**Loss-on-ignition cell for the ore laboratories**

**Who and why**
- Our mines' laboratories weigh ore samples, fire them and weigh them again by hand. The work is hot and repetitive, and it stops at night.
- Our automation team will build four robotic cells a year and maintain them on remote sites.

**What it must do**
- Take the laboratories' lipped 15 ml porcelain crucibles: foot 24 mm, rim 30, lip 34, height 36, 18 g. Each holds up to 2 g of sample with up to 10% carbon, which must burn out.
- Fire at least 80 crucibles a batch. Three batches run at once, started separately, even with one heating unit out of use.
- Ignite at 950 °C, with settings up to 1,000 °C. A cold batch is hot within 30 minutes.
- Weigh each crucible to 1 mg.
- Hold 1,200 samples.

**Robot**
- Six axes, 10 kg payload, tool face ISO 9409-1-50-4-M6.
- Half a turn with a full batch in 3 s, without spilling.
- Repairable on site from our drawings and catalogue drive parts.
- Its controller stands outside the cell and has its own supply.

**Site**
- Floor space 4.2 m square with doors shut; total mass up to 2.3 t.
- Everything enters through a doorway 1.0 m wide and 2.1 m high.
- 400 V three-phase, 32 A for the cell; 18 kW in all, robot included.
- Air at 6 bar. Extraction of 600 m³/h through a 125 mm duct.

**Safety**
- Guarding to ISO 10218-2 and ISO 14119.
- Batches that people can reach are below 100 °C.

**Maker**
- A special-machine workshop with machining, sheet-metal work, welding, wiring and assembly. Outside suppliers cover foundry work, forging, moulding, gears, printing, heat treatment, coating, circuit boards and catalogue parts.

# The design

## What a batch weighs, and what that asks

I carry a batch on one tray: ten by ten crucibles at 35.5 x 43.5 mm pitch, on 370 x 450 mm. Tray 3.2 kg, crucibles 1.8 and samples 0.2 make 5.2 kg. With 3.6 kg of tool the flange carries 8.8 kg of its 10.

Heating that load takes about 5.2 kg x 0.68 kJ/kgK x 930 K = 3.3 MJ. At 3.5 kW this is 16 minutes before wall losses, so each furnace gets 3.5 kW. Three batches with one unit out means four furnaces.

## A ring round the arm

| Choice | Taken | Rejected, and why |
|---|---|---|
| Layout | Octagonal ring, arm in the middle | Straight bench with the arm on a rail: four furnaces at 0.82 m with their flues, two racks and a balance need about 4.9 m; 4.2 is available |
| Heating | Four one-tray furnaces | One large chamber: opening it for one batch cools the others |
| Furnace door | Drops 280 mm | Rising door: its top would go from 1,180 to about 1,380 mm, above the 1,306 mm benches where trays travel |
| Weighing | Carousel of 40 pockets | Arm sets each crucible on the balance: it waits through every settling time |

The ring is 3,750 mm across corners. Furnaces fill four sides below bench height, with tray rests above. The carousel takes a fifth side, racks two more, and a gate the last.

The fork tip lies 656 mm ahead of the wrist centre. To come down in front of a furnace, the wrist draws in to 492 mm from axis 1 and stands 22° to one side, with the fork square to the furnace. The tip is then at 492 x cos 22° + 656 = 1,112 mm and clears the mouth's collar, which stands in to 1,122. Level with axis 2, the elbow reaches 75.5° of its 76° range. This is the tightest pose at the furnaces.

## The arm, axis by axis

Links of 630 and 870 mm reach 1,585 mm to the wrist centre, with axis 3 at its -60° stop. The 10 kg acts about 0.355 m ahead of axis 5, which gives 35 Nm.

| Axis | Needs, Nm | Drive gives, Nm | Limit |
|---|---|---|---|
| 1 | 220: about 140 kg m² x 1.57 rad/s² | 710: 7 x 120.7 x 0.84 | Motor; reducer 980 |
| 2 | about 900 held, estimate | 960: 7 x 162 x 0.85 | Motor; reducer 1,225 |
| 3 | about 300 held, estimate | 412 | Reducer |
| 4 | 35 | 66 | Motor |
| 5 | 35 | 60 | Motor |
| 6 | under 4 | 29 | Strain-wave reducer |

Axes 1 to 3 share one 2.5 kW motor type, and axes 4 to 6 one of 400 W. That keeps the site's spares few.

At shoulder and elbow the reducer's own bearings locate the link. The opposite support bearing slides on its journal, 1.5 and 1 mm each way, so the two sides can't load each other axially.

In the wrist, the tilt bevels carry 60 Nm / 30.2 mm = 1,990 N. At the tooth root that is 1,990 / (13 x 1.68 x 0.32), about 285 MPa. The flanks see far more, about 1,130 MPa by estimate, so they are case-hardened.

The pedestal is 406 mm tube on eight M16 anchors. Axis 2's peak of 2,850 Nm loads the worst anchor with 4 x 2,850 / (8 x 0.61) = 2.3 kN.

## A tray that lives in the fire

The tray stays in the muffle, so it sets the material. Stainless 304 scales above about 870 °C in cycled service; 310S lasts to about 1,035. Face and floor are both 1.52 mm, so their thickness sets up no difference in heating that would bow the tray. The crucibles' shade on the floor may still bow it a little.

Two tines of 6.35 mm plate pass between the hearth rails. Each carries 25.5 N, which bends its 22.6 mm deep neck to 25.5 x 213 / 540 = 10 MPa. Pins on the tines stand in slots in the tray's floor and stop it sliding.

Rolled a quarter turn, the fork lifts one crucible by its lip, with an eye in the tine's tip.

The mouth leaves 17 mm a side. The racks leave only 5 a side, and just 1 with a tray at 950 °C, which is 8 mm wider (450 x 19e-6 x 930). They are painted, too. Hot trays therefore cool first on three bare stainless rests.

## Closing a furnace without rubbing its seal

Two 25 mm cylinders push with 2 x 491 mm² x 0.6 MPa = 589 N against a door of roughly 9 kg. The collar's face overhangs by 7°. Squeezing the 12 mm rope to 9.5 takes 2.5 / tan 7° = 20 mm of travel, and for the rest of the stroke the rope runs clear. The open door parks before a calcium-silicate lining, which shields the controls.

Air enters each muffle low at the front and leaves high on the other side. At 12 l/min it brings 2.5 l of oxygen, enough for 1.35 g of carbon a minute. A full batch holds 20 g, so burnout takes at least 15 minutes. All flues end in open-topped downpipes on one 125 mm header.

## Keeping the balance still

The balance reads 0.1 mg and stands on its own floor pillar, which passes through the bench structure with 40 mm clear all round. A soft foam ring against draughts and the balance's cable are its only links to the ring.

The carousel turns with each crucible's foot 10 mm above the pan. It then drops 20 mm, and the crucible stands free with about 0.8 mm a side. The two rings of pockets are staggered, so one narrow pan serves both.

## Materials and processes at four a year

| Family | Material and process | What it asks of the shape |
|---|---|---|
| Ring frame | S235 tube and flat, sawn and welded | Seven modules bolted to six corner frames |
| Skin | 1.52 mm steel, laser-cut; bare 304 at furnace fronts and hot rests | Flat panels, hand edges broken |
| Tray, tines | 310S, laser-cut; tray folded and welded | Vents and slots cost no tooling |
| Base, turntable, deck, cheeks, gear case | Iron, sand-cast and machined | 1° draft, 2.5 mm machining stock |
| Elbow yoke | Ductile iron, sand-cast | Ears bored after casting |
| Lower arm, domes, wrist housing | A356, sand-cast | Cored, open rooms for gears and cables |
| Hand | 7075, milled | No pattern |
| Spur gears | 42CrMo4, hobbed, induction hardened | Bores and seats ground, teeth not |
| Wrist shroud | PA12, laser-sintered | Two identical halves, no mould |
| Windows | Polycarbonate, routed | Oversize holes let panes grow |

A furnace with its shell weighs about 70 kg and rests on two 25 x 25 x 3 tubes: 343 N x 520 / 8 / 1,590 mm³ = 14 MPa. The outer rail that carries their ends, 410 mm from each post, sees more: 172 N x 410 / 1,590 = 44 MPa.

Motors, reducers, bearings, bevel sets, muffles, cylinders, balance and guard locks are bought.

## Cables, assembly and service

The arm's wires rise loose through the hollow axis 1 reducer, cross the shoulder near its axis and climb inside the lower arm. Mains, bus and air run from station to station round the ring.

The pedestal is anchored first and the arm built up on it. Corner frames, modules, ducts, furnaces and carousel follow, then wiring, glazing, the upper guard and the fork. Once its flue pipe is drawn and its back is off, a muffle comes out backwards behind a service panel held by six screws.

The frame's own guard ends at 1,630 mm. A hand could reach over that to the hot trays, which stand about 220 mm inside it and up to 1,430 mm high; ISO 13857 would ask for 900 mm. At 2,200 mm it asks for none, but that is too high for the doorway, so the upper part is bolted on inside. Steel panels stand on the top rails, and straps at the corners let each hold its neighbours upright. Over the two rack cabinets, screens follow the roofs' inner edges and leave the gate's stop button outside. The gate's panes run up to the same height on steel masts: 100 N at a leaf's top edge puts 100 x 635 / (2 x 219 mm³) = 145 MPa into its two, at their upper screw holes. At the leaf's corner nearly all of it falls on one mast, up to 290 MPa against the 235 of S235, so the masts must be made wider than their 20 mm before release.

To enter, staff press a request button. The arm parks, and the locks release only with the furnaces shut and the last hot tray cooled.

## Check against the brief

| Target | Verdict |
|---|---|
| 80 a batch; three running with one unit out | Met: 100; four furnaces |
| 1,200 samples held | Met: 16 rack places, 1,600 |
| 950 °C, up to 1,000 °C | Met by the tray's scaling limit, with 35 K to spare; its life is to be tested |
| Hot in 30 min; carbon burnt out | To be tested |
| Weigh to 1 mg | To be tested: floor vibration and warm crucibles |
| 10 kg payload | To be tested: axis 2 has only about 6% in hand, on an estimate. Its held torque must first be worked out from the parts' masses; above 960 Nm axis 2 needs a stronger motor, for at full reach the counterweight stands almost over the axis and hardly helps |
| Half turn in 3 s | Torque met; spilling to be tested at 3.2 m/s² on the outermost row, 1.10 m out: 2.7 inward (1.57² x 1.10) with 1.7 along the path (1.57 x 1.10) |
| Tool face | Met: four M6 on 50 mm, 31.5 mm recess and 6 mm pin, as ISO 9409-1-50-4-M6 asks |
| Controller outside, own supply | Met: the cell's mains feed no part of the arm, which has its own power socket; the controller's stop and bus cables leave under the skirt |
| Site repair | Met for motors, reducers and drawn parts; the wrist's bevel sets may have to be made to order, so a spare of both comes with each cell |
| 4.2 m square; 2.3 t | Size met: 3.75 m. Mass not shown yet: about 2 t by estimate, to be totalled from the parts |
| 1.0 m doorway | Met: modules 0.65 m deep, about 0.9 with a gate leaf on, and 1.63 m high; the upper guard goes on inside |
| 18 kW | To be tested: heaters take 14 and the 24 V supply about 0.3, which leaves 3.7 for a robot whose motors are rated at 8.7 together. Its draw over a cycle must be worked out, and heaters held back at its peaks if it needs more |
| 32 A | To be tested: two heaters on one phase draw 30.4 A, and the full 32 with the mains 5% high. The PLC must cap these two together, and the 24 V supply must go on another phase |
| 6 bar; 125 mm duct at 600 m³/h | Connections met; flow to be tested |
| Reachable batches below 100 °C | To be tested for trays behind the locks: cooling estimated at 13 minutes. Over the 2,200 mm guard no hand reaches the hot rests |
| Guarding | Height met for all that stays below 1.8 m: 2,200 mm, to ISO 13857. The gate's masts are too weak until they are widened. The rest to be tested: locks are to ISO 14119, but the guard is open-topped and the arm can reach over it, so the controller must limit its space by a safety-rated function, which is still to be set up. Whatever of the arm and its load rises above 1.8 m must stay at least 400 mm inside the guard and its screens |

I accept three trade-offs. There are three hot rests for four furnaces. Opening the rack door stops the arm. Crucibles move one at a time, which will probably set the cell's pace.

design.py (build123d, millimetres) builds the pieces and their assembly, and ends with product, the parts list, where each made piece names the folder of its shop programs. Part 1 of 6:

FILE: design.py
"""Robotic loss-on-ignition analyser cell: a six-axis arm in an octagon of furnaces, benches and racks."""
import math
from collections import defaultdict, namedtuple
from functools import cache

from build123d import *


# ---- Stock
SKIN, PLATE, TAPPED_PLATE, WORKTOP, GLASS = 1.52, 3.04, 4.76, 6.35, 5
TUBE, CABINET_TUBE, TUBE_WALL, TUBE_CORNER = 25, 30, 3, 4
STOCK, DRAFT = 2.5, 1  # machining allowance and draft of the castings
PLAY, TIGHT, SHRINK, SNUG = 0.08, 0.06, 0.09, 0.01  # on diameter: pilots, press fits, shrink fits, bearing seats
PITCH = {3: 0.5, 4: 0.7, 5: 0.8, 6: 1, 8: 1.25, 10: 1.5, 12: 1.75, 16: 2, 22: 1.5}
CLEAR = {3: 3.4, 4: 4.5, 5: 5.5, 6: 6.6, 8: 9, 10: 11, 12: 13.5, 16: 17.5}
HEAD = {3: 5.5, 4: 7, 5: 8.5, 6: 10, 8: 13, 10: 16, 12: 18, 16: 24}
PANEL_PILOT, PANEL_HOLE, LEAD_IN, EDGE_BREAK = 3.3, 5, 0.5, 0.25
DOWELS, DOWEL_FITS = {6: 16, 10: 20}, (-0.015, 0.02)  # length by diameter; a dowel is so tight in one piece and so free in the other
DIAMOND_LAND, DOWEL_POSITION = 1, {6: 0.04, 10: 0.05}  # for the dowels that set a gear stage's centre distance

# ---- The ring. In a side's own frame x points outward and y along the side.
OUTER, INNER, MITRE = 1735, 1165, 22.5
GUARD, BENCH, SKIRT = 1630, 1300, 115
RAISED, UPPER_SCREWS = 2200, (1680, 1920, 2160)  # the guard's upper part is bolted on inside the doorway, up to a height from ISO 13857
LOW_RAIL, KNEE_RAIL, WAIST_RAIL, BENCH_RAIL, TOP_RAIL = SKIRT + TUBE / 2, 535, 890, BENCH - TUBE / 2, GUARD - TUBE / 2
OUTER_POST, INNER_POST = 1862.5, 1265.5
OUTER_RAIL, INNER_RAIL, MIDDLE = OUTER - TUBE / 2, INNER + TUBE / 2, (OUTER + INNER) / 2
SEAM, BEAD, BEAD_THICK, STRIP = 4, 16, 4, 3
BEAD_SCREW, PANE_HOLE = 2, 7.5  # the screws lie so far off a bead's middle, and their holes let a pane grow
CORNERS, CORNER_BAR, JOINT_BAR = [45 * k - MITRE for k in range(6)], 15, 5
JOINT_FOOT, INNER_BOLTS, OUTER_BOLTS, LEVELLING = 88, (100, 820, 1220), (100, 1345, 1570), 12
FURNACE_SIDES, CAROUSEL_SIDE, LEFT_SIDE, RIGHT_SIDE = (0, 45, 90, 135), 180, 225, -45
SERVICE_SCREWS = (-600, 0, 600)
BAY, BAY_REVEAL, BAY_PORT, SHELF_RAIL, APRON, DOOR_SWING = 290, 9, (-130, 600), 275, 180, 178
TOP_SCREWS = [(x, y) for x in (-110, 110) for y in (-BAY, BAY)]
CABINET, CABINET_LAP, LEFT_FLOOR, RIGHT_FLOOR = 260, 8, KNEE_RAIL, 470
LEFT_RACK, RIGHT_RACK = [658 + 122 * k for k in range(7)], [735 + 96 * k for k in range(9)]
GATE_PIVOT, GATE_ANGLE, GATE_LEAF, GATE_TUBE, GATE_BAR = (1180, 274), 24.5, 689, 40, 850
GATE_HINGES, HINGE_FOOT, GATE_SWING = [200 + 440 * k for k in range(4)], 14, 100
DOOR_SKIN, WING_SCREW, BAY_HINGES, RACK_HINGES = OUTER + HINGE_FOOT - 5, 27, (600, 810), (620, 1080, 1540)
BAY_DOOR, WING_SEAT, DOOR_INSERT = (SKIRT + 5, WAIST_RAIL - 5), 5.5, 7
RESTS = ((0, 1327, -42), (22.5, 1362, 0), (135, 1320, 0), (157.5, 1362, 0))  # side, out, along
REST, REST_STUD = (380, 180, 88), 140
REST_PIN, RACK_PIN, RACK_TRAY = 180, 214, -50  # cones that locate a tray
RACK_STOP, BAY_STOP, GATE_STOP, BUTTON_HOLE, MAIN_SWITCH = (555, 1183), (-534, 810), (0, 204), 22.5, (357, 765)
REQUEST, RESET, SPARE_PORT, RAIL_VENT = (355, 1252, 19), (575, 760, 12), (392, 730), 45

# ---- Furnaces
MOUTH, HEARTH, CHAMBER_TOP, CHAMBER_DEPTH = 484, 975, 1145, 430
MUFFLE, FURNACE_FLOOR = (510, 684, 340), WAIST_RAIL + TUBE / 2
FLUE, FLUE_BORE, FLUE_LEVEL, PROBE, PROBE_LENGTH = 32, 24, 1115, (-120, 1100), 150
INLET, INLET_OUT, INLET_LEVEL = 10, 1231, 995  # fresh air comes in low at the front, across the chamber from the flue
DUCT, DUCT_WALL, DUCT_OUT, HEADER, OUTLET_SIDE = 125, 1, 1511, 330, 90
TEE_RUN, TEE_BRANCH, DUCT_SOCKET = 85, 100, 25
DOOR, DOOR_FACE, DOOR_SILL, DOOR_DROP = (520, 235, 55), 1055, 945, 280
COLLAR, WEDGE = 27, 7  # the mouth stands out so far at its middle, and overhangs by this angle
DOOR_TOP, LUG = DOOR_SILL + DOOR[1], 9.53
RAM_OUT, RAM_ALONG, RAM_SEAT, RAM_FOOT = 1135, 285, 860.5, 528  # a stock cylinder ends 27 below its bracket
TRACK, ROPE, ROPE_SQUEEZED, DOOR_GAP = (32, 24, 4.76), 12, 9.5, 3
TRACK_OUT, TRACK_ALONG, TRACK_FOOT, TRACK_LENGTH, ROLLERS = INNER - SKIN - TRACK[0] / 2, 348, 940, 355, (968, 1238, 1278)
DOOR_MIDDLE, SIDE_PLATE = DOOR_SILL + DOOR[1] / 2, TRACK_ALONG - 33
LINTEL, LINTEL_SCREWS = 1205, (-270, 0, 270)
TRACK_CAP, CAP_SCREW = (TRACK_ALONG - TRACK[1], TRACK_FOOT + TRACK_LENGTH), (-14, -37)
GEAR_PLATE, GEAR_FOOT = (400, 360), 532
STATION_BOARD, BOARD_AT, RELAY_AT, TERMINALS_AT, VALVE_AT = (110, 80), (-110, 270), (110, 270), (110, 150), (0, 60)

# ---- Carousel, tray, crucibles
CAROUSEL, DISC, DISC_LEVEL, POCKET, POCKETS, POCKET_RINGS = 1362, 365, 1414, 27, 20, (160, 123)
HOOD, HOOD_HEIGHT, HOOD_JOINT, HOOD_LIFT, DISC_DROP = 410, 145, 100, 125, 20
BENCH_TOP, WEIGH_DECK = BENCH + WORKTOP, WAIST_RAIL + TUBE / 2 + 6.35
TRAY, TRAY_GRID, TRAY_START, TRAY_LEVEL, TINE = (370, 450, 15), (35.5, 43.5, 10, 10), 260, 58, 92
TRAY_HOLE, TRAY_FLOOR, TRAY_RIBS = 27.5, SKIN, [k * (TINE - 9) for k in (-1, 1)]
TINE_PINS = [k * 3 * TRAY_GRID[0] for k in (-1, 1)]  # along each tine, from the tray's middle
CRUCIBLE, CRUCIBLE_LIP, HEARTH_RAILS, HEARTH_SUPPORT = (24, 30, 36), 34, [k * 4 * TRAY_GRID[1] for k in (-1, 0, 1)], 55

# ---- The arm: axes and links
PEDESTAL, PEDESTAL_TUBE, PEDESTAL_WALL, FLOOR_PLATE, TOP_PLATE = 545, 406.4, 12.7, 25.4, 31.3
FOOT_BOLTS = ((-205, 248), (-205, -248), (280, 0))
FOOT_DOWELS = ((-176, 213), (-176, -213))
SHOULDER_OUT, SHOULDER_UP, LOWER_ARM, ELBOW_OFFSET, FOREARM, FLANGE = 100, 540, 630, 135, 870, 85
POSE = (45, -2, 36, 0, -34, 0)
RANGES = ((-180, 180), (-100, 110), (-60, 76), (-200, 200), (-120, 120), (-400, 400))
BASE_TOP, BASE_REAR, BASE_WELL, FOOT_HEIGHT = 165, -257, 125, 45
PAN_FOOT, PAN_FLOOR, DECK_FOOT, DECK_TOP, MOTOR_1_SEAT = 168, 186, 232, 252, 262
ARM_HALF, HEAD_HALF, CHEEK_SEAT, CHEEK_FACE, DOME_SEAT, IDLER_SEAT = 75, 55, 110, 165, 52, 156
EAR, YOKE_TOP, GEAR_FACE, NOSE_END, ROOT_END, WRIST_FACE = 85, 72, 12, 262, 478, 715
WRIST_HALF, HAND_HALF, THROAT = 58, 40, 72
DRUM, DRUM_HALF, SNOUT, PINION_BEARINGS = 40.5, 28, 13, (77, 135)

# ---- The arm: drives
MAIN_MODULE, MAIN_PINION, WHEEL_1, WHEEL_2, IDLER = 2.5, 32, 108, 64, 42  # the teeth are hobbed and hardened, their flanks not ground
WRIST_MODULE, WRIST_PINION, WRIST_WHEEL = 2, 25, 60
TILT_BEVEL, ROLL_BEVEL = (2, 18, 36, 13), (1, 22, 44, 6)  # module, pinion, crown, face
THINNING, BEVEL_THINNING = {MAIN_MODULE: 0.125, WRIST_MODULE: 0.07}, 0.03  # off each tooth, half the backlash; the bevels' is in modules
SHOULDER_FLOAT, ELBOW_FLOAT, SLIDING = 1.5, 1, {20: 19.986, 130: 129.975}  # each support bearing slides so far both ways, on a g6 journal
MOTOR_1_WAY, MOTOR_2_WAY, MOTOR_3_WAY = 140, 242.5, 150
MOTOR_1_OUT = MAIN_MODULE * (WHEEL_1 + MAIN_PINION) / 2
IDLER_OUT = MAIN_MODULE * (WHEEL_2 + IDLER) / 2
MOTOR_2_OUT = IDLER_OUT + MAIN_MODULE * (IDLER + MAIN_PINION) / 2
MOTOR_ROW, GEARHEAD = WRIST_MODULE * (WRIST_PINION + WRIST_WHEEL) / 2, 40
Motor = namedtuple("Motor", "size length pilot shaft reach key pcd screw")
MAIN_MOTOR, WRIST_MOTOR = Motor(100, 150, 95, 22, 50, 6, 115, 8), Motor(70, 110, 50, 11, 25, 4, 80, 4)
Reducer = namedtuple("Reducer", "carrier body flange length seat pcd screw angles hub_pcd hub_screw hub_count spigot shaft ratio")
REDUCER_1 = Reducer(170, 199, 250, 76, (24, 46), 226, 10, range(0, 360, 45), 136, 10, 12, 0, 90, 35.75)
REDUCER_2 = Reducer(156, 186, 221, 80, (35, 55), 204, 8, range(0, 360, 20), 116, 12, 12, 80, 50, 81)
REDUCER_3 = Reducer(108, 130, 159, 66, (30, 46), 145, 6, (*range(-60, 61, 20), *range(120, 241, 20)), 80, 10, 10, 54, 36, 121)
GEARHEAD_4, GEARHEAD_5, STRAIN_WAVE = 25, 12, 80
MEASURING_BOARD, MEASURING_AT, BASE_PORT, BASE_EARTH, SOCKETS = (150, 112), (88, 90), (-135, 55), (-135, 120), (-48, 14)

# ---- Materials and finishes
STEEL, SHEET, STAINLESS, SHAFT, GEAR = "mild steel S235", "steel DC01", "stainless steel 304", "steel C45", "alloy steel 42CrMo4"
STRONG_STEEL, IRON, CAST_ALLOY, ALLOY = "structural steel S355", "cast iron", "aluminium A356", "aluminium 6061-T6"
HEAT_RESISTING = "stainless steel 310"  # 310S, 1.4845, for the sheet and plate that go into a furnace
ORANGE, GREY, LIGHT, BLUE, DARK = "#f5904e paint", "#b2b1cb paint", "#d6d6ee paint", "#0f3fdc paint", "#3a3a44 paint"
TINT, BRIGHT, BARE = "#0a24a0 clear", "steel", "#d6d6ee steel"

X, Y, Z = Vector(1, 0, 0), Vector(0, 1, 0), Vector(0, 0, 1)
CUT = Mode.SUBTRACT
PIECES = {}


# ======================================================================== Features

def made(name, material, finish, **more):
    """Enters a made piece in the parts list."""
    PIECES[name] = {"folder": name.lower().replace(" ", "_"), "material": material, "finish": finish, **more}
    return cache


def bought(name, sold_as, grams=None, finish=BRIGHT, **more):
    """Enters a bought piece in the parts list."""
    PIECES[name] = {"bought": sold_as, "finish": finish, **({"grams": grams} if grams else {}), **more}
    return cache


def polar_point(radius, angle):
    return radius * math.cos(math.radians(angle)), radius * math.sin(math.radians(angle))


def seat(at, out=Z, along=None):
    """A place on a face: z points out of the material."""
    return Location(Plane(at, x_dir=along or (Y if abs(out.X) > 0.9 else X), z_dir=out))


def top(z):
    return seat((0, 0, z))


def under(z):
    return seat((0, 0, z), -Z)


def bolt_circle(at, pcd, angles, start=0):
    angles = [start + 360 * k / angles for k in range(angles)] if isinstance(angles, int) else angles
    return [at * Pos(*polar_point(pcd / 2, a)) for a in angles]


def spots(at, points):
    return [at * Pos(*p) for p in points]


def corners(width, height, x=0, y=0):
    return [(x + i * width / 2, y + j * height / 2) for i in (-1, 1) for j in (-1, 1)]


def raised(seats, by):
    return [s * Pos(0, 0, by) for s in seats]


def threads(seats, d, depth, male=False, pitch=None):
    return [{"male": male, "d": d, "pitch": pitch or PITCH[d], "from": s.position, "to": (s * Pos(0, 0, -depth)).position} for s in seats]


def outline(*points):
    """A polygon; a third number rounds that corner."""
    flat = [p[:2] for p in points]
    clockwise = sum((b[0] - a[0]) * (b[1] + a[1]) for a, b in zip(flat, flat[1:] + flat[:1])) > 0
    with BuildSketch() as sketch:
        Polygon(*(flat[::-1] if clockwise else flat), align=None)
        for x, y, radius in (p for p in points if len(p) > 2):
            fillet(sketch.vertices().sort_by_distance((x, y, 0))[0], radius)
    return sketch.sketch


def oblong(x0, x1, y0, y1, *radius):
    return outline((x0, y0, *radius), (x1, y0, *radius), (x1, y1, *radius), (x0, y1, *radius))


def octagon(size, corner):
    a, b = size / 2, size / 2 - corner
    return outline((a, b), (b, a), (-b, a), (-a, b), (-a, -b), (-b, -a), (b, -a), (a, -b))


def disc(radius, x=0, y=0):
    with BuildSketch() as sketch:
        with Locations((x, y)):
            Circle(radius)
    return sketch.sketch


def hull(*circles):
    """The taut outline round circles (x, y, radius), given anticlockwise."""
    on = lambda c, angle: Vector(c[0], c[1]) + Vector(polar_point(c[2], angle))
    pairs = list(zip(circles, circles[1:] + circles[:1]))
    ways = [math.degrees(math.atan2(b[1] - a[1], b[0] - a[0]) - math.acos((a[2] - b[2]) / math.dist(a[:2], b[:2]))) for a, b in pairs]
    with BuildSketch() as sketch:
        with BuildLine():
            for (a, b), way, onward in zip(pairs, ways, ways[1:] + ways[:1]):
                Line(on(a, way), on(b, way))
                ThreePointArc(on(b, way), on(b, way + (onward - way) % 360 / 2), on(b, onward))
        make_face()
    return sketch.sketch


def prism(sketch, start, end, at=Location(), taper=0, mode=Mode.ADD, blend=0):
    """Extrudes a sketch along z of a place; with a taper it narrows from start to end, and a blend rounds its end."""
    shape = extrude(sketch, amount=abs(end - start), taper=taper, mode=Mode.PRIVATE).solid()
    if blend:
        shape = shape.fillet(blend, shape.faces().sort_by(Axis.Z)[-1].outer_wire().edges())
    add(at * Pos(0, 0, start) * (shape if end > start else shape.mirror(Plane.XY)), mode=mode)


def across(sketch, y0, y1, taper=0, mode=Mode.ADD, blend=0):
    """Extrudes a side view (x, z) along y."""
    prism(sketch, -y0, -y1, Location(Plane.XZ), taper, mode, blend)


def parted(sketch, half, blend=0):
    """A side view drafted both ways from the parting at y = 0."""
    for way in (1, -1):
        across(sketch, 0, way * half, DRAFT, blend=blend)


def block(x0, x1, y0, y1, z0, z1, mode=Mode.ADD):
    with Locations(((x0 + x1) / 2, (y0 + y1) / 2, (z0 + z1) / 2)):
        Box(abs(x1 - x0), abs(y1 - y0), abs(z1 - z0), mode=mode)


def rod(d, start, end, seats=(Location(),), mode=Mode.ADD):
    with Locations(*raised(seats, (start + end) / 2)):
        Cylinder(d / 2, abs(end - start), mode=mode)


def spun(*profile, at=Location(), mode=Mode.ADD):
    """Revolves a profile of (radius, z) about z of a place."""
    add(at * revolve(Plane.XZ * outline(*profile), Axis.Z, mode=Mode.PRIVATE), mode=mode)


def turned(outside, inside=(), edge=0.5):
    """A lathe piece. Each side runs z, diameter, z, diameter, ... z; every outer corner gets a lead-in."""
    side = lambda row: [(row[k] / 2, z) for k in range(1, len(row), 2) for z in (row[k - 1], row[k + 1])]
    points = [Vector(p) for p in side(outside) + side(inside or (outside[0], 0, outside[-1]))[::-1]]
    profile = []
    for a, b, c in zip(points[-1:] + points, points, points[1:] + points[:1]):
        broken = edge and b.X > 0 and (b - a).cross(c - b).Z > 0 and min((b - a).length, (c - b).length) > 2 * edge
        profile += [b + (a - b).normalized() * edge, b + (c - b).normalized() * edge] if broken else [b]
    spun(*[(p.X, p.Y) for p in profile])


def drilled(seats, d, depth):
    rod(d, 0, -depth, seats, CUT)


def tapped(seats, d, depth):
    """A blind thread, drilled three pitches deeper."""
    drilled(seats, d, depth)
    drilled(seats, round(d - PITCH[d], 1), depth + 3 * PITCH[d])


def sunk(seats, d, through, above):
    """A clearance hole under each seat, and room for the cap screw's head above it."""
    drilled(seats, CLEAR[d], through)
    rod(math.ceil(HEAD[d] + 1), 0, above, seats, CUT)


def bored(seats, d, depth):
    """A seat with a lead-in at its mouth."""
    for at in seats:
        spun((0, -depth), (d / 2, -depth), (d / 2, -LEAD_IN), (d / 2 + LEAD_IN, 0), (0, 0), at=at, mode=CUT)


def dowel_fits(d):
    return [round(d + fit, 3) for fit in DOWEL_FITS]


def dowel_seats(seats, d):
    """Under each seat, the hole that a dowel is pressed half into."""
    drilled(seats, dowel_fits(d)[0], DOWELS[d] / 2)


def dowel_eyes(seats, d):
    """Above each seat, the hole that slips over that dowel."""
    rod(dowel_fits(d)[1], 0, DOWELS[d] / 2 + 4, seats, CUT)


def positioned(seats, d, depth):
    """The tolerance of place for the dowel holes that reach so far above these seats."""
    return {"features": [{"at": [round(v, 3) for v in place.position], "position": DOWEL_POSITION[d]} for place in raised(seats, depth)]}


def sync_mark(at):
    """A drilled dot. Those of two links stand in line when their axis is at zero, where its turn counter is set."""
    rod(3.5, -2.5, 2, [at], CUT)


def oil_port(at, wall):
    """An M10 hole for a flush plug."""
    rod(10, 4, -wall, [at], CUT)


def keyway(d, key, z0, z1):
    block(0, d / 2 + key / 2, -key / 2, key / 2, z0, z1, CUT)  # DIN 6885


def feather(d, key, z0, z1):
    block(0, d / 2 + key / 2 - 0.3, 0.015 - key / 2, key / 2 - 0.015, z0, z1)


def flank(module, teeth, backlash, reach=1):
    """Radius and half angle of an involute tooth, from its root to its tip."""
    pitch, pressure = module * teeth / 2, math.radians(20)
    involute = lambda a: math.tan(a) - a
    base = pitch * math.cos(pressure)
    radii = [pitch + k * module for k in (-1.25, -0.75, -0.4, 0, 0.5, reach)]
    return [(r, math.degrees((math.pi * module / 2 - backlash) / 2 / pitch + involute(pressure) - involute(math.acos(min(base / r, 1))))) for r in radii]


def spur_teeth(module, teeth, z0, z1):
    """A toothed rim with its first tooth toward +x."""
    side, edges = flank(module, teeth, THINNING[module]), []
    for k in range(teeth):
        rise, fall, onward = ([polar_point(r, n * 360 / teeth + way * half) for r, half in side] for n, way in ((k, -1), (k, 1), (k + 1, -1)))
        edges += [Edge.make_spline(rise), Edge.make_line(rise[-1], fall[-1]), Edge.make_spline(fall[::-1]), Edge.make_line(fall[0], onward[0])]
    prism(Face(Wire(edges), [Wire.make_circle(module * (teeth - 7) / 2)]), z0, z1)


def bevel_gear(module, teeth, mate, width, bore, hub, back):
    """A straight bevel gear whose cone has its apex at the origin."""
    cone, length = math.atan2(teeth, mate), module * math.hypot(teeth, mate) / 2
    along, out = Vector(math.sin(cone), 0, math.cos(cone)), Vector(math.cos(cone), 0, -math.sin(cone))
    tip, root, toe = along * length + out * module, along * length - out * 1.6 * module, 1 - width / length
    spun((bore / 2, root.Z * toe), (root.X * toe, root.Z * toe), (tip.X * toe, tip.Z * toe), (tip.X, tip.Z), (root.X, root.Z), (hub / 2, root.Z), (hub / 2, back), (bore / 2, back))
    virtual = teeth / math.cos(cone)
    side = [polar_point(r, 180 / virtual - half) for r, half in flank(module, virtual, BEVEL_THINNING * module, 1.2)]
    side = [side[k] for k in (0, 2, 4, 5)]
    gap = outline(*[(x - module * virtual / 2, y) for x, y in side + [(x, -y) for x, y in side[::-1]]]).face()
    ends = [Face(Wire.make_polygon([(along * length + out * v.X + Y * v.Y) * k for v in gap.outer_wire().vertices()])) for k in (toe - 0.05, 1.05)]
    cutter = loft(ends, ruled=True, mode=Mode.PRIVATE)
    with Locations(*[Rot(0, 0, (k + 0.5) * 360 / teeth) for k in range(teeth)]):
        add(cutter, mode=CUT)


def tube(length, size=(TUBE, TUBE), mitres=(0, 0), screws=()):
    """Box tube along y. A mitre makes it longer toward +x; that wall is drilled for rivet nuts or vents."""
    with BuildPart() as part:
        with BuildSketch(Plane.XZ):
            RectangleRounded(*size, TUBE_CORNER)
            RectangleRounded(size[0] - 2 * TUBE_WALL, size[1] - 2 * TUBE_WALL, TUBE_CORNER - TUBE_WALL, mode=CUT)
        extrude(amount=length / 2 + size[0], both=True)
        for way, mitre in zip((-1, 1), mitres):
            split(bisect_by=Plane((0, way * length / 2, 0), z_dir=(math.tan(math.radians(mitre)), -way, 0)))
        if screws:
            drilled([seat((size[0] / 2, y, 0), X) for y in screws], 7, TUBE_WALL)
    return part.part


def plate(sketch, thickness=SKIN, holes=(), windows=()):
    """A flat piece with round holes (x, y, d) and windows (x, y, width, height)."""
    with BuildPart() as part:
        extrude(sketch, amount=thickness)
        if holes or windows:
            with BuildSketch():
                for x, y, d in holes:
                    with Locations((x, y)):
                        Circle(d / 2)
                for x, y, width, height in windows:
                    with Locations((x, y)):
                        RectangleRounded(width, height, 2)
            extrude(amount=thickness, mode=CUT)
    return part.part


def folded(line, width, thickness):
    """A strip, width along y, bent along a middle line of (x, z) with an inner radius of one thickness."""
    line, sides = [Vector(p) for p in line], ([], [])
    for k, p in enumerate(line):
        ways = [(b - a).normalized() for a, b in zip(line[max(k - 1, 0):k + 1], line[max(k, 1):k + 2])]
        normal = (Z.cross(ways[0]) + Z.cross(ways[-1])) / (1 + ways[0].dot(ways[-1]))
        for points, side in zip(sides, (1, -1)):
            q, turn = p + normal * side * thickness / 2, ways[0].cross(ways[-1]).Z * side
            points.append((q.X, q.Y, thickness * (1 if turn > 0 else 2)) if len(ways) > 1 else (q.X, q.Y))
    across(outline(*sides[0], *sides[1][::-1]), width / 2, -width / 2)


def pan(length, width, depth):
    """A sheet with four edges folded up; the corners are notched."""
    bend = 2 * SKIN
    for span, edge, turn in ((length, width, 0), (width, length, 90)):
        a, b = span / 2, span / 2 - SKIN
        trough = outline((-a, depth), (-a, 0, bend), (a, 0, bend), (a, depth), (b, depth), (b, SKIN, SKIN), (-b, SKIN, SKIN), (-b, depth))
        prism(trough, bend + 1 - edge / 2, edge / 2 - bend - 1, Rot(0, 0, turn) * Location(Plane.XZ))


# ======================================================================== Ring frame and skin

def half_side(out):
    """Half the clear length between two corner posts, so far out from the centre."""
    return out * math.tan(math.radians(MITRE)) - TUBE / 2 / math.cos(math.radians(MITRE))


OUTER_HALF, INNER_HALF, PANE_OUT = half_side(OUTER) - 1, half_side(INNER - SKIN) - 1, OUTER - 11
PANE_HALF, PANE_HEIGHT = half_side(PANE_OUT) - 5, GUARD - TUBE - BENCH
PANES = {"Long": (2 * PANE_HALF, 5), "Half": (PANE_HALF - TUBE / 2 - 1, 3), "Short": (PANE_HALF - CABINET - 1, 2)}  # width, screws in each bead
TIERS = ((SKIRT + SEAM, KNEE_RAIL - SEAM), (KNEE_RAIL + SEAM, WAIST_RAIL - SEAM), (WAIST_RAIL + SEAM, BENCH - SEAM))
SERVICE_TIER = (KNEE_RAIL - TUBE / 2 + SEAM, BENCH)
PLINTH_TIER = (TIERS[0][0], SERVICE_TIER[0] - 1)


def panel(y0, y1, tier, holes=(), windows=(), thickness=SKIN):
    """An upright sheet; its cut-outs are given by their height above the floor."""
    lower = lambda cuts: [(c[0], c[1] - tier[0], *c[2:]) for c in cuts]
    return plate(oblong(y0, y1, 0, tier[1] - tier[0]), thickness, lower(holes), lower(windows))


def deburred(sheet):
    """The cut edges of the face that a hand meets are broken at the bench, before coating."""
    with BuildPart() as part:
        add(sheet)
        chamfer(part.faces().sort_by(Axis.Z)[-1].edges(), EDGE_BREAK)
    return part.part


def outer_panel(*sizes, **cuts):
    return deburred(panel(*sizes, **cuts))


def rimmed_panel(*sizes, **cuts):
    """Its rim is broken on both faces; fittings fill its holes."""
    with BuildPart() as part:
        add(panel(*sizes, **cuts))
        chamfer([edge for face in part.faces().filter_by(Plane.XY) for edge in face.outer_wire().edges()], EDGE_BREAK)
    return part.part


def bench_top(start, end=None, holes=(), windows=()):
    """A bench plate from a straight seam to the next seam, or to the corner, where it clears the post."""
    near, far, slope = INNER - SKIN, PANE_OUT - BEAD_THICK - 1, math.tan(math.radians(MITRE))
    edge = [(far, end), (near, end)] if end else [(far, far * slope - 16), (far - 22, (far - 22) * slope - 16), (far - 28, (far - 28) * slope - 1), (near, near * slope - 1)]
    return plate(outline(*[(x - MIDDLE, y) for x, y in [(near, start), (far, start), *edge]]), WORKTOP, holes, windows)


def rail_vents(length):
    """A hole near each end lets the air out of a rail as it is welded shut."""
    return [k * (length / 2 - RAIL_VENT) for k in (-1, 1)]


def bead_screws(kind):
    width, count = PANES[kind]
    return [(width - 120) * (k / (count - 1) - 0.5) for k in range(count)]


def bead(kind, thickness, d):
    """A pane's upper and lower edges each lie between a welded, tapped bead and a strip that is screwed to it."""
    with BuildPart() as part:
        Box(thickness, PANES[kind][0], BEAD)
        drilled([seat((thickness / 2, y, BEAD_SCREW), X) for y in bead_screws(kind)], d, thickness)
    return part.part


def upright(thickness, foot, head, bolts, d):
    """A flat bar of a corner, standing in place, with the holes of the bolts that join the modules."""
    with BuildPart() as part:
        block(-TUBE / 2, TUBE / 2, -thickness / 2, thickness / 2, foot, head)
        drilled([seat((0, thickness / 2, z), Y) for z in bolts], d, thickness)
    return part.part


@made("Outer post", STEEL, GREY)
def make_outer_post():
    with BuildPart() as part:
        add(upright(CORNER_BAR, LEVELLING, GUARD, OUTER_BOLTS, CLEAR[6]))
        tapped([under(LEVELLING)], 8, 24)
    return part.part


@made("Inner post", STEEL, GREY)
def make_inner_post():
    return upright(CORNER_BAR, WORKTOP, BENCH, INNER_BOLTS, CLEAR[6])


@made("Outer joint bar", STEEL, GREY)
def make_outer_joint_bar():
    return upright(JOINT_BAR, JOINT_FOOT, GUARD, OUTER_BOLTS, CLEAR[6])


@made("Outer nut bar", STEEL, GREY)
def make_outer_nut_bar():
    return upright(JOINT_BAR, JOINT_FOOT, GUARD, OUTER_BOLTS, 6)


@made("Inner joint bar", STEEL, GREY)
def make_inner_joint_bar():
    return upright(JOINT_BAR, JOINT_FOOT, BENCH, INNER_BOLTS, CLEAR[6])


@made("Inner nut bar", STEEL, GREY)
def make_inner_nut_bar():
    return upright(JOINT_BAR, JOINT_FOOT, BENCH, INNER_BOLTS, 6)


@made("Anchor foot", STEEL, GREY)
def make_anchor_foot():
    return plate(oblong(-20, 75, -52, 52, 6), WORKTOP, [(50, y, CLEAR[12]) for y in (-30, 30)])  # shimmed level, for M12 anchors


@bought("Levelling foot", "levelling foot M8 x 26, hexagon pad 19", 25, threads=threads([top(32)], 8, 26, True))
def make_levelling_foot():
    with BuildPart() as part:
        add(nut(8, 19, 6))
        rod(8, 0, 32)
    return part.part


@made("Corner tie", STEEL, GREY)
def make_corner_tie():
    with BuildPart() as part:
        Box(CORNER_BAR, OUTER_POST - INNER_POST - TUBE, TUBE)
    return part.part


@made("Outer rail", STEEL, GREY)
def make_outer_rail():
    return tube(2 * half_side(OUTER_RAIL), mitres=(MITRE, MITRE))


@made("Service rail", STEEL, GREY)
def make_service_rail():
    return tube(2 * half_side(OUTER_RAIL), mitres=(MITRE, MITRE), screws=SERVICE_SCREWS)


@made("Inner rail", STEEL, GREY)
def make_inner_rail():
    return tube(2 * half_side(INNER_RAIL), mitres=(MITRE, MITRE))


@made("Short outer rail", STEEL, GREY)
def make_short_outer_rail():
    length = half_side(OUTER_RAIL) - CABINET
    return tube(length, mitres=(0, MITRE), screws=rail_vents(length))


@made("Short inner rail", STEEL, GREY)
def make_short_inner_rail():
    return tube(half_side(INNER_RAIL) - CABINET, mitres=(0, MITRE))


@made("Bearer", STEEL, GREY)
def make_bearer():
    return tube(OUTER - INNER - 2 * TUBE)


@made("Top bearer", STEEL, GREY)
def make_top_bearer():
    return tube(OUTER - INNER - 2 * TUBE, screws=sorted({x for x, _ in TOP_SCREWS}))


@made("Bay post", STEEL, GREY)
def make_bay_post():
    return tube(WAIST_RAIL - TUBE / 2)


@made("Bay side rail", STEEL, GREY)
def make_bay_side_rail():
    return tube(half_side(OUTER_RAIL) - BAY - TUBE / 2, mitres=(0, MITRE))


@made("Bay sill", STEEL, GREY)
def make_bay_sill():
    return tube(2 * BAY - TUBE)


@made("Mullion", STEEL, GREY)
def make_mullion():
    return tube(PANE_HEIGHT)


@made("Plinth panel", SHEET, GREY)
def make_plinth_panel():
    return outer_panel(-OUTER_HALF, OUTER_HALF, PLINTH_TIER)


@made("Switchboard panel", SHEET, GREY)
def make_switchboard_panel():
    _, width, height = SWITCHBOARD
    return outer_panel(-OUTER_HALF, OUTER_HALF, PLINTH_TIER, windows=[(0, SHELF + height / 2, width + 4, height + 4)])


@made("Outlet panel", SHEET, GREY)
def make_outlet_panel():
    return outer_panel(-OUTER_HALF, OUTER_HALF, PLINTH_TIER, [(OUTLET, HEADER, DUCT + 3)])


@made("Service panel", SHEET, GREY)
def make_service_panel():
    screws = [(y, z, CLEAR[6]) for y in SERVICE_SCREWS for z in (KNEE_RAIL, BENCH_RAIL)]
    vents = [(y, z + 20 * k, 200, 8) for y in (-500, -250, 250, 500) for z in (600, 690) for k in range(4)]  # inlets of the extraction's air
    return outer_panel(-OUTER_HALF, OUTER_HALF, SERVICE_TIER, [*screws, (*PANEL_EARTH, PANEL_HOLE)], vents)  # the earth stud is plug welded


@made("Inner lower panel", SHEET, GREY)
def make_inner_lower_panel():
    return rimmed_panel(-INNER_HALF, INNER_HALF, TIERS[0])


@made("Furnace plinth", SHEET, GREY)
def make_furnace_plinth():
    return rimmed_panel(-INNER_HALF, INNER_HALF, TIERS[0], [(y, RAM_PORTS[1], FITTING_HOLE) for y in (-RAM_ALONG, RAM_ALONG)])


@made("Furnace front", STAINLESS, "#b2b1cb steel")
def make_furnace_front():
    """Bare stainless, as the open door parks before it. The refractory collar stands out through its window."""
    ports = [(y, z, d) for y in (-RAM_ALONG, RAM_ALONG) for z, d in ((RAM_PORTS[0], FITTING_HOLE), (SWITCH_HOLE, 14))]
    caps = [(j * (TRACK_CAP[0] + CAP_SCREW[0]), TRACK_CAP[1] + CAP_SCREW[1], PANEL_PILOT) for j in (-1, 1)]
    holes = [*ports, *caps, *[(y, LINTEL, PANEL_PILOT) for y in LINTEL_SCREWS], (-403, 1173, 16)]
    return rimmed_panel(-INNER_HALF, INNER_HALF, (TIERS[1][0], BENCH - 1), holes, [(0, DOOR_MIDDLE, DOOR[0] + 10, DOOR[1] + 10)])


@made("Inner upper panel", SHEET, GREY)
def make_inner_upper_panel():
    return rimmed_panel(-INNER_HALF, INNER_HALF, (TIERS[1][0], BENCH - 1))


@made("Bay head panel", SHEET, GREY)
def make_bay_head_panel():
    return outer_panel(-OUTER_HALF, OUTER_HALF, TIERS[2])


@made("Bay lower panel", SHEET, GREY)
def make_bay_lower_panel():
    return outer_panel(0, OUTER_HALF - BAY - BAY_REVEAL, TIERS[0])


@made("Bay middle panel", SHEET, GREY)
def make_bay_middle_panel():
    return outer_panel(0, OUTER_HALF - BAY - BAY_REVEAL, TIERS[1])


@made("Bay port panel", SHEET, GREY)
def make_bay_port_panel():
    return outer_panel(0, OUTER_HALF - BAY - BAY_REVEAL, TIERS[1], [(*SPARE_PORT, 14)])


@made("Bay wall", SHEET, GREY)
def make_bay_wall():
    return panel(-255, 255, (SHELF_RAIL + 15, WAIST_RAIL), [(*BAY_PORT, 40)])


@made("Bay bulkhead", SHEET, GREY)
def make_bay_bulkhead():
    return panel(-258, 258, (WEIGH_DECK, BENCH_RAIL + 5))  # shuts the furnaces' warm air off from the balance


@made("Bay shelf", SHEET, LIGHT)
def make_bay_shelf():
    return plate(oblong(-275, 275, 14 - BAY, BAY - 14), windows=[(CAROUSEL - MIDDLE, POCKET_RINGS[0], *PILLAR_WAY)])


@made("Bay apron", SHEET, GREY)
def make_bay_apron():
    return panel(14 - BAY, BAY - 14, (APRON, SHELF_RAIL + TUBE / 2))


@made("Short lower panel", SHEET, GREY)
def make_short_lower_panel():
    return rimmed_panel(CABINET + 1, OUTER_HALF, TIERS[0])


@made("Left middle panel", SHEET, GREY)
def make_left_middle_panel():
    return outer_panel(-OUTER_HALF, -CABINET - 1, TIERS[1], [(*BAY_STOP, BUTTON_HOLE), *[(*p, 6) for p in corners(64, 60, *BAY_STOP)]], [(-355, 812, 45, 45)])


@made("Left upper panel", SHEET, GREY)
def make_left_upper_panel():
    return outer_panel(-OUTER_HALF, -CABINET - 1, TIERS[2])


@made("Right middle panel", SHEET, GREY)
def make_right_middle_panel():
    return outer_panel(CABINET + 1, OUTER_HALF, TIERS[1], [RESET], [(*MAIN_SWITCH, 80, 80)])


@made("Right upper panel", SHEET, GREY)
def make_right_upper_panel():
    lamps = [(295, 962 + 36.5 * k, 12) for k in range(9)]
    return outer_panel(CABINET + 1, OUTER_HALF, TIERS[2], [*lamps, REQUEST, *[(RACK_STOP[0], RACK_STOP[1] + z, d) for z, d in ((0, BUTTON_HOLE), (32, 6), (-32, 6), (-112, 10))]])


@made("Short inner panel", SHEET, GREY)
def make_short_inner_panel():
    return rimmed_panel(CABINET + 1, INNER_HALF, (TIERS[0][0], BENCH - 1))


@made("Bench top", STAINLESS, BARE)
def make_bench_top():
    return bench_top(SEAM)


@made("Corner top", STEEL, LIGHT)
def make_corner_top():
    return bench_top(CABINET + 2)


@made("Bay side top", STAINLESS, BARE)
def make_bay_side_top():
    return bench_top(BAY + 12)


@made("Carousel top", STEEL, LIGHT)
def make_carousel_top():
    at = Pos(CAROUSEL - MIDDLE, 0)
    screws = [(s.position.X, s.position.Y, 4) for s in bolt_circle(at, 44, 3)]
    return bench_top(-BAY - 7, BAY + 7, [*[(*p, CLEAR[6]) for p in TOP_SCREWS], (CAROUSEL - MIDDLE, 0, 30.5), (CAROUSEL - MIDDLE, POCKET_RINGS[0], 26), *screws], [(OUTER_RAIL - MIDDLE, 0, 2 * TUBE, TUBE + 4)])


@made("Long bead", STEEL, DARK)
def make_long_bead():
    return bead("Long", BEAD_THICK, 5)


@made("Half bead", STEEL, DARK)
def make_half_bead():
    return bead("Half", BEAD_THICK, 5)


@made("Short bead", STEEL, DARK)
def make_short_bead():
    return bead("Short", BEAD_THICK, 5)


@made("Long strip", STEEL, DARK)
def make_long_strip():
    return bead("Long", STRIP, CLEAR[5])


@made("Half strip", STEEL, DARK)
def make_half_strip():
    return bead("Half", STRIP, CLEAR[5])


@made("Short strip", STEEL, DARK)
def make_short_strip():
    return bead("Short", STRIP, CLEAR[5])


def pane(width, tier, screws, d=PANE_HOLE):
    return panel(-width / 2, width / 2, tier, [(*p, d) for p in screws], thickness=GLASS)


def guard_pane(kind):
    edge = BEAD / 2 + BEAD_SCREW
    return pane(PANES[kind][0], (1, PANE_HEIGHT - 1), [(y, z) for y in bead_screws(kind) for z in (edge, PANE_HEIGHT - edge)])


@made("Long pane", "PC", TINT)
def make_long_pane():
    return guard_pane("Long")


@made("Half pane", "PC", TINT)
def make_half_pane():
    return guard_pane("Half")


@made("Short pane", "PC", TINT)
def make_short_pane():
    return guard_pane("Short")


@made("Bay door", "PC", TINT)
def make_bay_door():
    return pane(2 * BAY - 18, BAY_DOOR, [(BAY - WING_SCREW, z) for z in BAY_HINGES], DOOR_INSERT)


# ======================================================================== Cabinets and gate

CABINET_WIDE, CABINET_DEEP = 2 * (CABINET - CABINET_TUBE), OUTER - INNER - 2 * CABINET_TUBE
FACE_HALF, FLANK_HALF = CABINET_WIDE / 2 + CABINET_LAP, CABINET_DEEP / 2 + CABINET_LAP
RACK_SWITCH, SWITCH_SCREWS, RACK_PORT, LOCK_PORT, STOP_PORT = (245, -150), [(0, -16), (0, 16)], (150, 505), (115, 505), (220, 1215)
CABINET_TOP, CABINET_BOX = GUARD - 16, (CABINET_TUBE, CABINET_TUBE)
SLOT, SLOT_LEVEL, REVEAL, STILE_HOLES = (86, 860), 1080, 45, (980, 997, 1014, 1402)
POST_HOLES, SLOT_POST_HOLES = (895, 1257), (595, 913, 1231)
SLOT_PANE, JAMB_FLANGE, JAMB_SCREW, JAMB_SCREWS = 870, 28, 15, (-390, -130, 130, 390)
LOW_WINDOW, RACK_WINDOW, GATE_PANE, RACK_DOOR = (SKIRT + SEAM, LEFT_FLOOR), (RIGHT_FLOOR, CABINET_TOP), (GATE_BAR + SEAM, RAISED), (RIGHT_FLOOR + 15, CABINET_TOP)
TAB, LOW_TABS, RACK_TABS, GATE_SCREWS = 24, (195, 470), (540, 875, 1165, 1550), [890 + 225 * k for k in range(4)]
TAB_OUT, STILE_OUT, STILE_MIDDLE = (CABINET_DEEP - TAB) / 2, (GATE_LEAF - GATE_TUBE) / 2, (GUARD + SKIRT) / 2
DOOR_TUBE, DOOR_RAILS, DOOR_STILES = (15, TUBE), (517.5, 1582.5), (-182, 214)  # the rack door's frame
GATE_GAP, LOCK, LOCK_SCREWS, GATE_LOCK, RACK_LOCK = 1.9, (110, 20, 40), [(-48, 0), (-100, 0)], 640, 690
BOLT, BOLT_LEVEL, BOLT_THROW, STRIKE, STRIKE_GAP, LOCK_PLATE = 10, 26, 14, 24, 3, 6.35
BOLT_OUT = LOCK_PLATE + BOLT_LEVEL
BOLT_INSET = BOLT_OUT * math.tan(math.radians(GATE_ANGLE)) - GATE_GAP / math.cos(math.radians(GATE_ANGLE))  # the gate's bolt stands where the leaves meet


@made("Cabinet post", STEEL, GREY)
def make_cabinet_post():
    return tube(GUARD, CABINET_BOX)


@made("Flank post", STEEL, GREY)
def make_flank_post():
    return tube(GUARD, CABINET_BOX, screws=[z - GUARD / 2 for z in POST_HOLES])


@made("Slot post", STEEL, GREY)
def make_slot_post():
    return tube(GUARD, CABINET_BOX, screws=[z - GUARD / 2 for z in SLOT_POST_HOLES])


@made("Cabinet rail", STEEL, GREY)
def make_cabinet_rail():
    return tube(CABINET_WIDE, CABINET_BOX, screws=rail_vents(CABINET_WIDE))


@made("Cabinet side rail", STEEL, GREY)
def make_cabinet_side_rail():
    return tube(CABINET_DEEP, CABINET_BOX)


@made("Runner", STEEL, LIGHT)
def make_runner():
    """It is welded on with its short leg down, so that a tray has the whole width between the posts."""
    with BuildPart() as part:
        across(outline((0, 0), (25, 0), (25, 3), (3, 3), (3, 20), (0, 20)), 275, -275)
    return part.part


@made("Cabinet roof", SHEET, LIGHT)
def make_cabinet_roof():
    return deburred(plate(oblong(-FLANK_HALF - 8, FLANK_HALF + 8, -FACE_HALF - 8, FACE_HALF + 8)))


@made("Slot cabinet roof", SHEET, LIGHT)
def make_slot_cabinet_roof():
    return deburred(plate(oblong(-FLANK_HALF - 8, FLANK_HALF + 8, -FACE_HALF - 8, FACE_HALF + 8), holes=[(0, 0, 16), (*GATE_STOP, BUTTON_HOLE)]))


@made("Cabinet floor", SHEET, LIGHT)
def make_cabinet_floor():
    return plate(oblong(-FLANK_HALF - 8, FLANK_HALF + 8, 1 - CABINET_WIDE / 2, CABINET_WIDE / 2 - 1), holes=[(RACK_SWITCH[0], RACK_SWITCH[1] + y, PANEL_PILOT) for _, y in SWITCH_SCREWS])


@made("Slot panel", SHEET, GREY)
def make_slot_panel():
    return outer_panel(-FACE_HALF, FACE_HALF, (LEFT_FLOOR + SEAM, CABINET_TOP), windows=[(0, SLOT_LEVEL, *SLOT)])


@made("Slot jamb", SHEET, GREY)
def make_slot_jamb():
    back = (SKIN - REVEAL) / 2
    with BuildPart() as part:
        folded([(REVEAL / 2, SKIN / 2), (back, SKIN / 2), (back, JAMB_FLANGE)], SLOT[1], SKIN)
        drilled([seat((-REVEAL / 2, y, JAMB_SCREW), -X) for y in JAMB_SCREWS], 7, SKIN)
    return part.part


@made("Slot pane", "PC", "clear")
def make_slot_pane():
    """It shuts the slot from behind, so that no hand reaches the rack."""
    half = SLOT_PANE / 2
    return pane(SLOT[0] + 2 * JAMB_FLANGE, (-half, half), [(k * (SLOT[0] / 2 + JAMB_SCREW), z) for k in (-1, 1) for z in JAMB_SCREWS])


@made("Slot sill", SHEET, GREY)
def make_slot_sill():
    return plate(oblong(-REVEAL / 2, REVEAL / 2, -SLOT[0] / 2 - SKIN, SLOT[0] / 2 + SKIN))


@made("Threshold plate", SHEET, LIGHT)
def make_threshold_plate():
    return plate(oblong(145, 228, -170, 170))

@made("Slot cabinet plinth", SHEET, GREY)
def make_slot_cabinet_plinth():
    return outer_panel(-FACE_HALF, FACE_HALF, TIERS[0])


@made("Cabinet flank", SHEET, GREY)
def make_cabinet_flank():
    return outer_panel(-FLANK_HALF, FLANK_HALF, (LEFT_FLOOR + SEAM, CABINET_TOP))


@made("Cabinet back", SHEET, "#8584a0 paint")
def make_cabinet_back():
    return rimmed_panel(4 - FLANK_HALF, FLANK_HALF - 4, (TIERS[0][0], CABINET_TOP), [*[(-x, z, 14) for x, z in (RACK_PORT, LOCK_PORT)], (*STOP_PORT, 14)])


@made("Low window", "PC", TINT)
def make_low_window():
    return pane(2 * FLANK_HALF, LOW_WINDOW, [(k * TAB_OUT, z) for k in (-1, 1) for z in LOW_TABS])


@made("Window tab", STEEL, GREY)
def make_window_tab():
    return plate(oblong(-TAB / 2, TAB / 2, -TAB / 2, TAB / 2), LOCK_PLATE, [(0, 0, 5)])


@made("Rack plinth", SHEET, GREY)
def make_rack_plinth():
    return outer_panel(-FACE_HALF, FACE_HALF, (TIERS[0][0], RIGHT_FLOOR - SEAM))


@made("Rack side plinth", SHEET, GREY)
def make_rack_side_plinth():
    return outer_panel(-FLANK_HALF, FLANK_HALF, (TIERS[0][0], RIGHT_FLOOR - SEAM))


@made("Rack window", "PC", TINT)
def make_rack_window():
    return pane(2 * FLANK_HALF, RACK_WINDOW, [(k * TAB_OUT, z) for k in (-1, 1) for z in RACK_TABS])


@made("Rack door", SHEET, BLUE)
def make_rack_door():
    half = CABINET - CABINET_TUBE / 2 - 9
    return outer_panel(-half, half, RACK_DOOR)


@made("Door stile", STEEL, BLUE)
def make_door_stile():
    return tube(DOOR_RAILS[1] - DOOR_RAILS[0] + TUBE, DOOR_TUBE)


@made("Door rail", STEEL, BLUE)
def make_door_rail():
    return tube(DOOR_STILES[1] - DOOR_STILES[0] - TUBE, DOOR_TUBE)


@made("Gate stile", STEEL, GREY)
def make_gate_stile():
    with BuildPart() as part:
        add(tube(GUARD - SKIRT, (GATE_TUBE, TUBE)))
        drilled(spots(top(TUBE / 2), [(0, z - STILE_MIDDLE) for z in GATE_SCREWS]), 7, TUBE_WALL)  # for the pane's rivet nuts
    return part.part


@made("Hinge stile", STEEL, GREY)
def make_hinge_stile():
    with BuildPart() as part:
        add(make_gate_stile())
        drilled(spots(top(TUBE / 2), [(0, z - STILE_MIDDLE) for z in STILE_HOLES]), 7, TUBE)
    return part.part


@made("Gate rail", STEEL, GREY)
def make_gate_rail():
    return tube(GATE_LEAF - 2 * GATE_TUBE, (TUBE, GATE_TUBE))


@made("Gate panel", SHEET, BLUE)
def make_gate_panel():
    return rimmed_panel(25 - GATE_LEAF / 2, GATE_LEAF / 2 - 25, (SKIRT + 25, GATE_BAR - SEAM))


@made("Gate pane", "PC", TINT)
def make_gate_pane():
    return pane(GATE_LEAF - 16, GATE_PANE, [(k * STILE_OUT, z) for k in (-1, 1) for z in (*GATE_SCREWS, *MAST_SCREWS)])


MAST, MAST_SCREWS = (1320, RAISED - 10), (1760, 2160)
UPPER_FOOT, UPPER_FLANGE, UPPER_JOINT = GUARD - TUBE + 1, 25, OUTER_HALF - 22
SHORT_SCREWS = [(half_side(OUTER_RAIL) + CABINET) / 2 + y for y in rail_vents(half_side(OUTER_RAIL) - CABINET)]
SCREEN_FOOT, SCREEN_JOINT = GUARD - CABINET_TUBE + 2, CABINET + 16
SCREEN_MIDDLE = (SCREEN_FOOT + RAISED) / 2
STRAP, STRAP_OUT = (GUARD + 10, RAISED - 10), (OUTER + 1.5 * SKIN) / math.cos(math.radians(MITRE))
STRAP_REACH = (OUTER + 1.5 * SKIN) * math.tan(math.radians(MITRE)) - UPPER_JOINT


@made("Gate mast", STEEL, GREY)
def make_gate_mast():
    """It carries the part of the gate's pane that stands above the leaf."""
    return panel(-10, 10, MAST, [*[(0, z, CLEAR[5]) for z in GATE_SCREWS[2:]], *[(0, z, 5) for z in MAST_SCREWS]], thickness=LUG)


@made("Upper panel", SHEET, GREY)
def make_upper_panel():
    """Its folded rim keeps the long top edge straight."""
    height = RAISED - UPPER_FOOT - SKIN / 2
    with BuildPart() as part:
        folded([(SKIN / 2, 0), (SKIN / 2, height), (-UPPER_FLANGE, height)], 2 * OUTER_HALF, SKIN)
        drilled([seat((SKIN, y, TOP_RAIL - UPPER_FOOT), X) for y in SERVICE_SCREWS], CLEAR[6], SKIN)
        drilled([seat((SKIN, j * UPPER_JOINT, z - UPPER_FOOT), X) for j in (-1, 1) for z in UPPER_SCREWS], 7, SKIN)
    return part.part


@made("Short upper panel", SHEET, GREY)
def make_short_upper_panel():
    joints = [(y, z, d) for y, d in ((UPPER_JOINT, 7), (SCREEN_JOINT, CLEAR[6])) for z in UPPER_SCREWS]
    return rimmed_panel(CABINET + 1, OUTER_HALF, (UPPER_FOOT, RAISED), [*[(y, TOP_RAIL, CLEAR[6]) for y in SHORT_SCREWS], *joints])


@made("Corner strap", SHEET, GREY)
def make_corner_strap():
    """It joins two upper panels, so that each holds the other upright."""
    (a, b), (x, z), (i, k) = polar_point(60, 90 + MITRE), polar_point(STRAP_REACH, 90 + MITRE), polar_point(1, MITRE)
    with BuildPart() as part:
        folded([(a, -b), (0, 0), (a, b)], STRAP[1] - STRAP[0], SKIN)
        for way in (-1, 1):
            out = Vector(i, 0, way * k)
            drilled([seat(Vector(x, level - sum(STRAP) / 2, way * z) + out * SKIN / 2, out) for level in UPPER_SCREWS], CLEAR[6], SKIN)
    return part.part


@made("Left screen", SHEET, GREY)
def make_left_screen():
    """It follows the inner edges of a cabinet's roof, from the gate to the short upper panel. Only its tab reaches below the roof."""
    far, back = OUTER - INNER, CABINET + 2
    with BuildPart() as part:
        folded([(-15, 4 - CABINET), (-SKIN / 2, 4 - CABINET), (-SKIN / 2, back), (far - SKIN / 2, back), (far - SKIN / 2, back + 26)], RAISED - SCREEN_FOOT, SKIN)
        for way in (-1, 1):
            block(-20, far + 5, SCREEN_FOOT - 1 - SCREEN_MIDDLE, GUARD + 2 - SCREEN_MIDDLE, way * 240, way * 300, CUT)
        drilled([seat((-SKIN, GUARD - CABINET_TUBE / 2 - SCREEN_MIDDLE, y), -X) for y in rail_vents(CABINET_WIDE)], CLEAR[6], SKIN)
        drilled([seat((far, z - SCREEN_MIDDLE, SCREEN_JOINT), X) for z in UPPER_SCREWS], 7, SKIN)
    return part.part


@made("Right screen", SHEET, GREY)
def make_right_screen():
    with BuildPart() as part:
        add(make_left_screen())
        mirror(about=Plane.XY, mode=Mode.REPLACE)
    return part.part


@bought("Gate magnet", "weld-on magnetic gate catch 100 N with adjustable face", 70, GREY, material=STEEL)
def make_gate_magnet():
    """Its origin is the leaf's inner corner; its face lies in the plane where the leaves meet."""
    x, y = polar_point(GATE_GAP, GATE_ANGLE)
    back, depth = polar_point(18, 90 + GATE_ANGLE)
    with BuildPart() as part:
        prism(outline((-22, 0), (0, 0), (x, y), (x + back, y + depth), (-22, y + depth)), -25, 25)
    return part.part


GUARD_LOCK = "solenoid guard lock ISO 14119, 2000 N, spring locked, 24 V 6 W to release, bolt monitored by 2 NC, with escape knob"


@bought("Guard lock", GUARD_LOCK, 260, "black plastic")
def make_guard_lock():
    length, width, height = LOCK
    with BuildPart() as part:
        block(-length, 0, -width / 2, width / 2, -BOLT_LEVEL, height - BOLT_LEVEL)
        rod(18, 0, 10, spots(top(height - BOLT_LEVEL), [(-74, 0)]))
        rod(BOLT, -20, 0, [seat((0, 0, 0), X)], CUT)
        rod(BOLT + 4, -26 - BOLT_THROW, -20, [seat((0, 0, 0), X)], CUT)
        drilled(spots(top(height - BOLT_LEVEL), LOCK_SCREWS), CLEAR[5], height)
    return part.part


@bought("Lock bolt", GUARD_LOCK, 30)
def make_lock_bolt():
    with BuildPart() as part:
        turned((-26, BOLT + 4 - PLAY, -20, BOLT - PLAY, BOLT_THROW), edge=1)
    return part.part


@made("Lock pad", STEEL, GREY)
def make_lock_pad():
    return plate(oblong(-LOCK[0], 0, -LOCK[1] / 2, LOCK[1] / 2), LOCK_PLATE, [(*p, 5) for p in LOCK_SCREWS])


@made("Strike", STEEL, GREY)
def make_strike():
    half = STRIKE / 2
    return plate(outline((-BOLT_OUT, -half), (half, -half, half - 1), (half, half, half - 1), (-BOLT_OUT, half)), LOCK_PLATE, [(0, 0, BOLT + 3)])
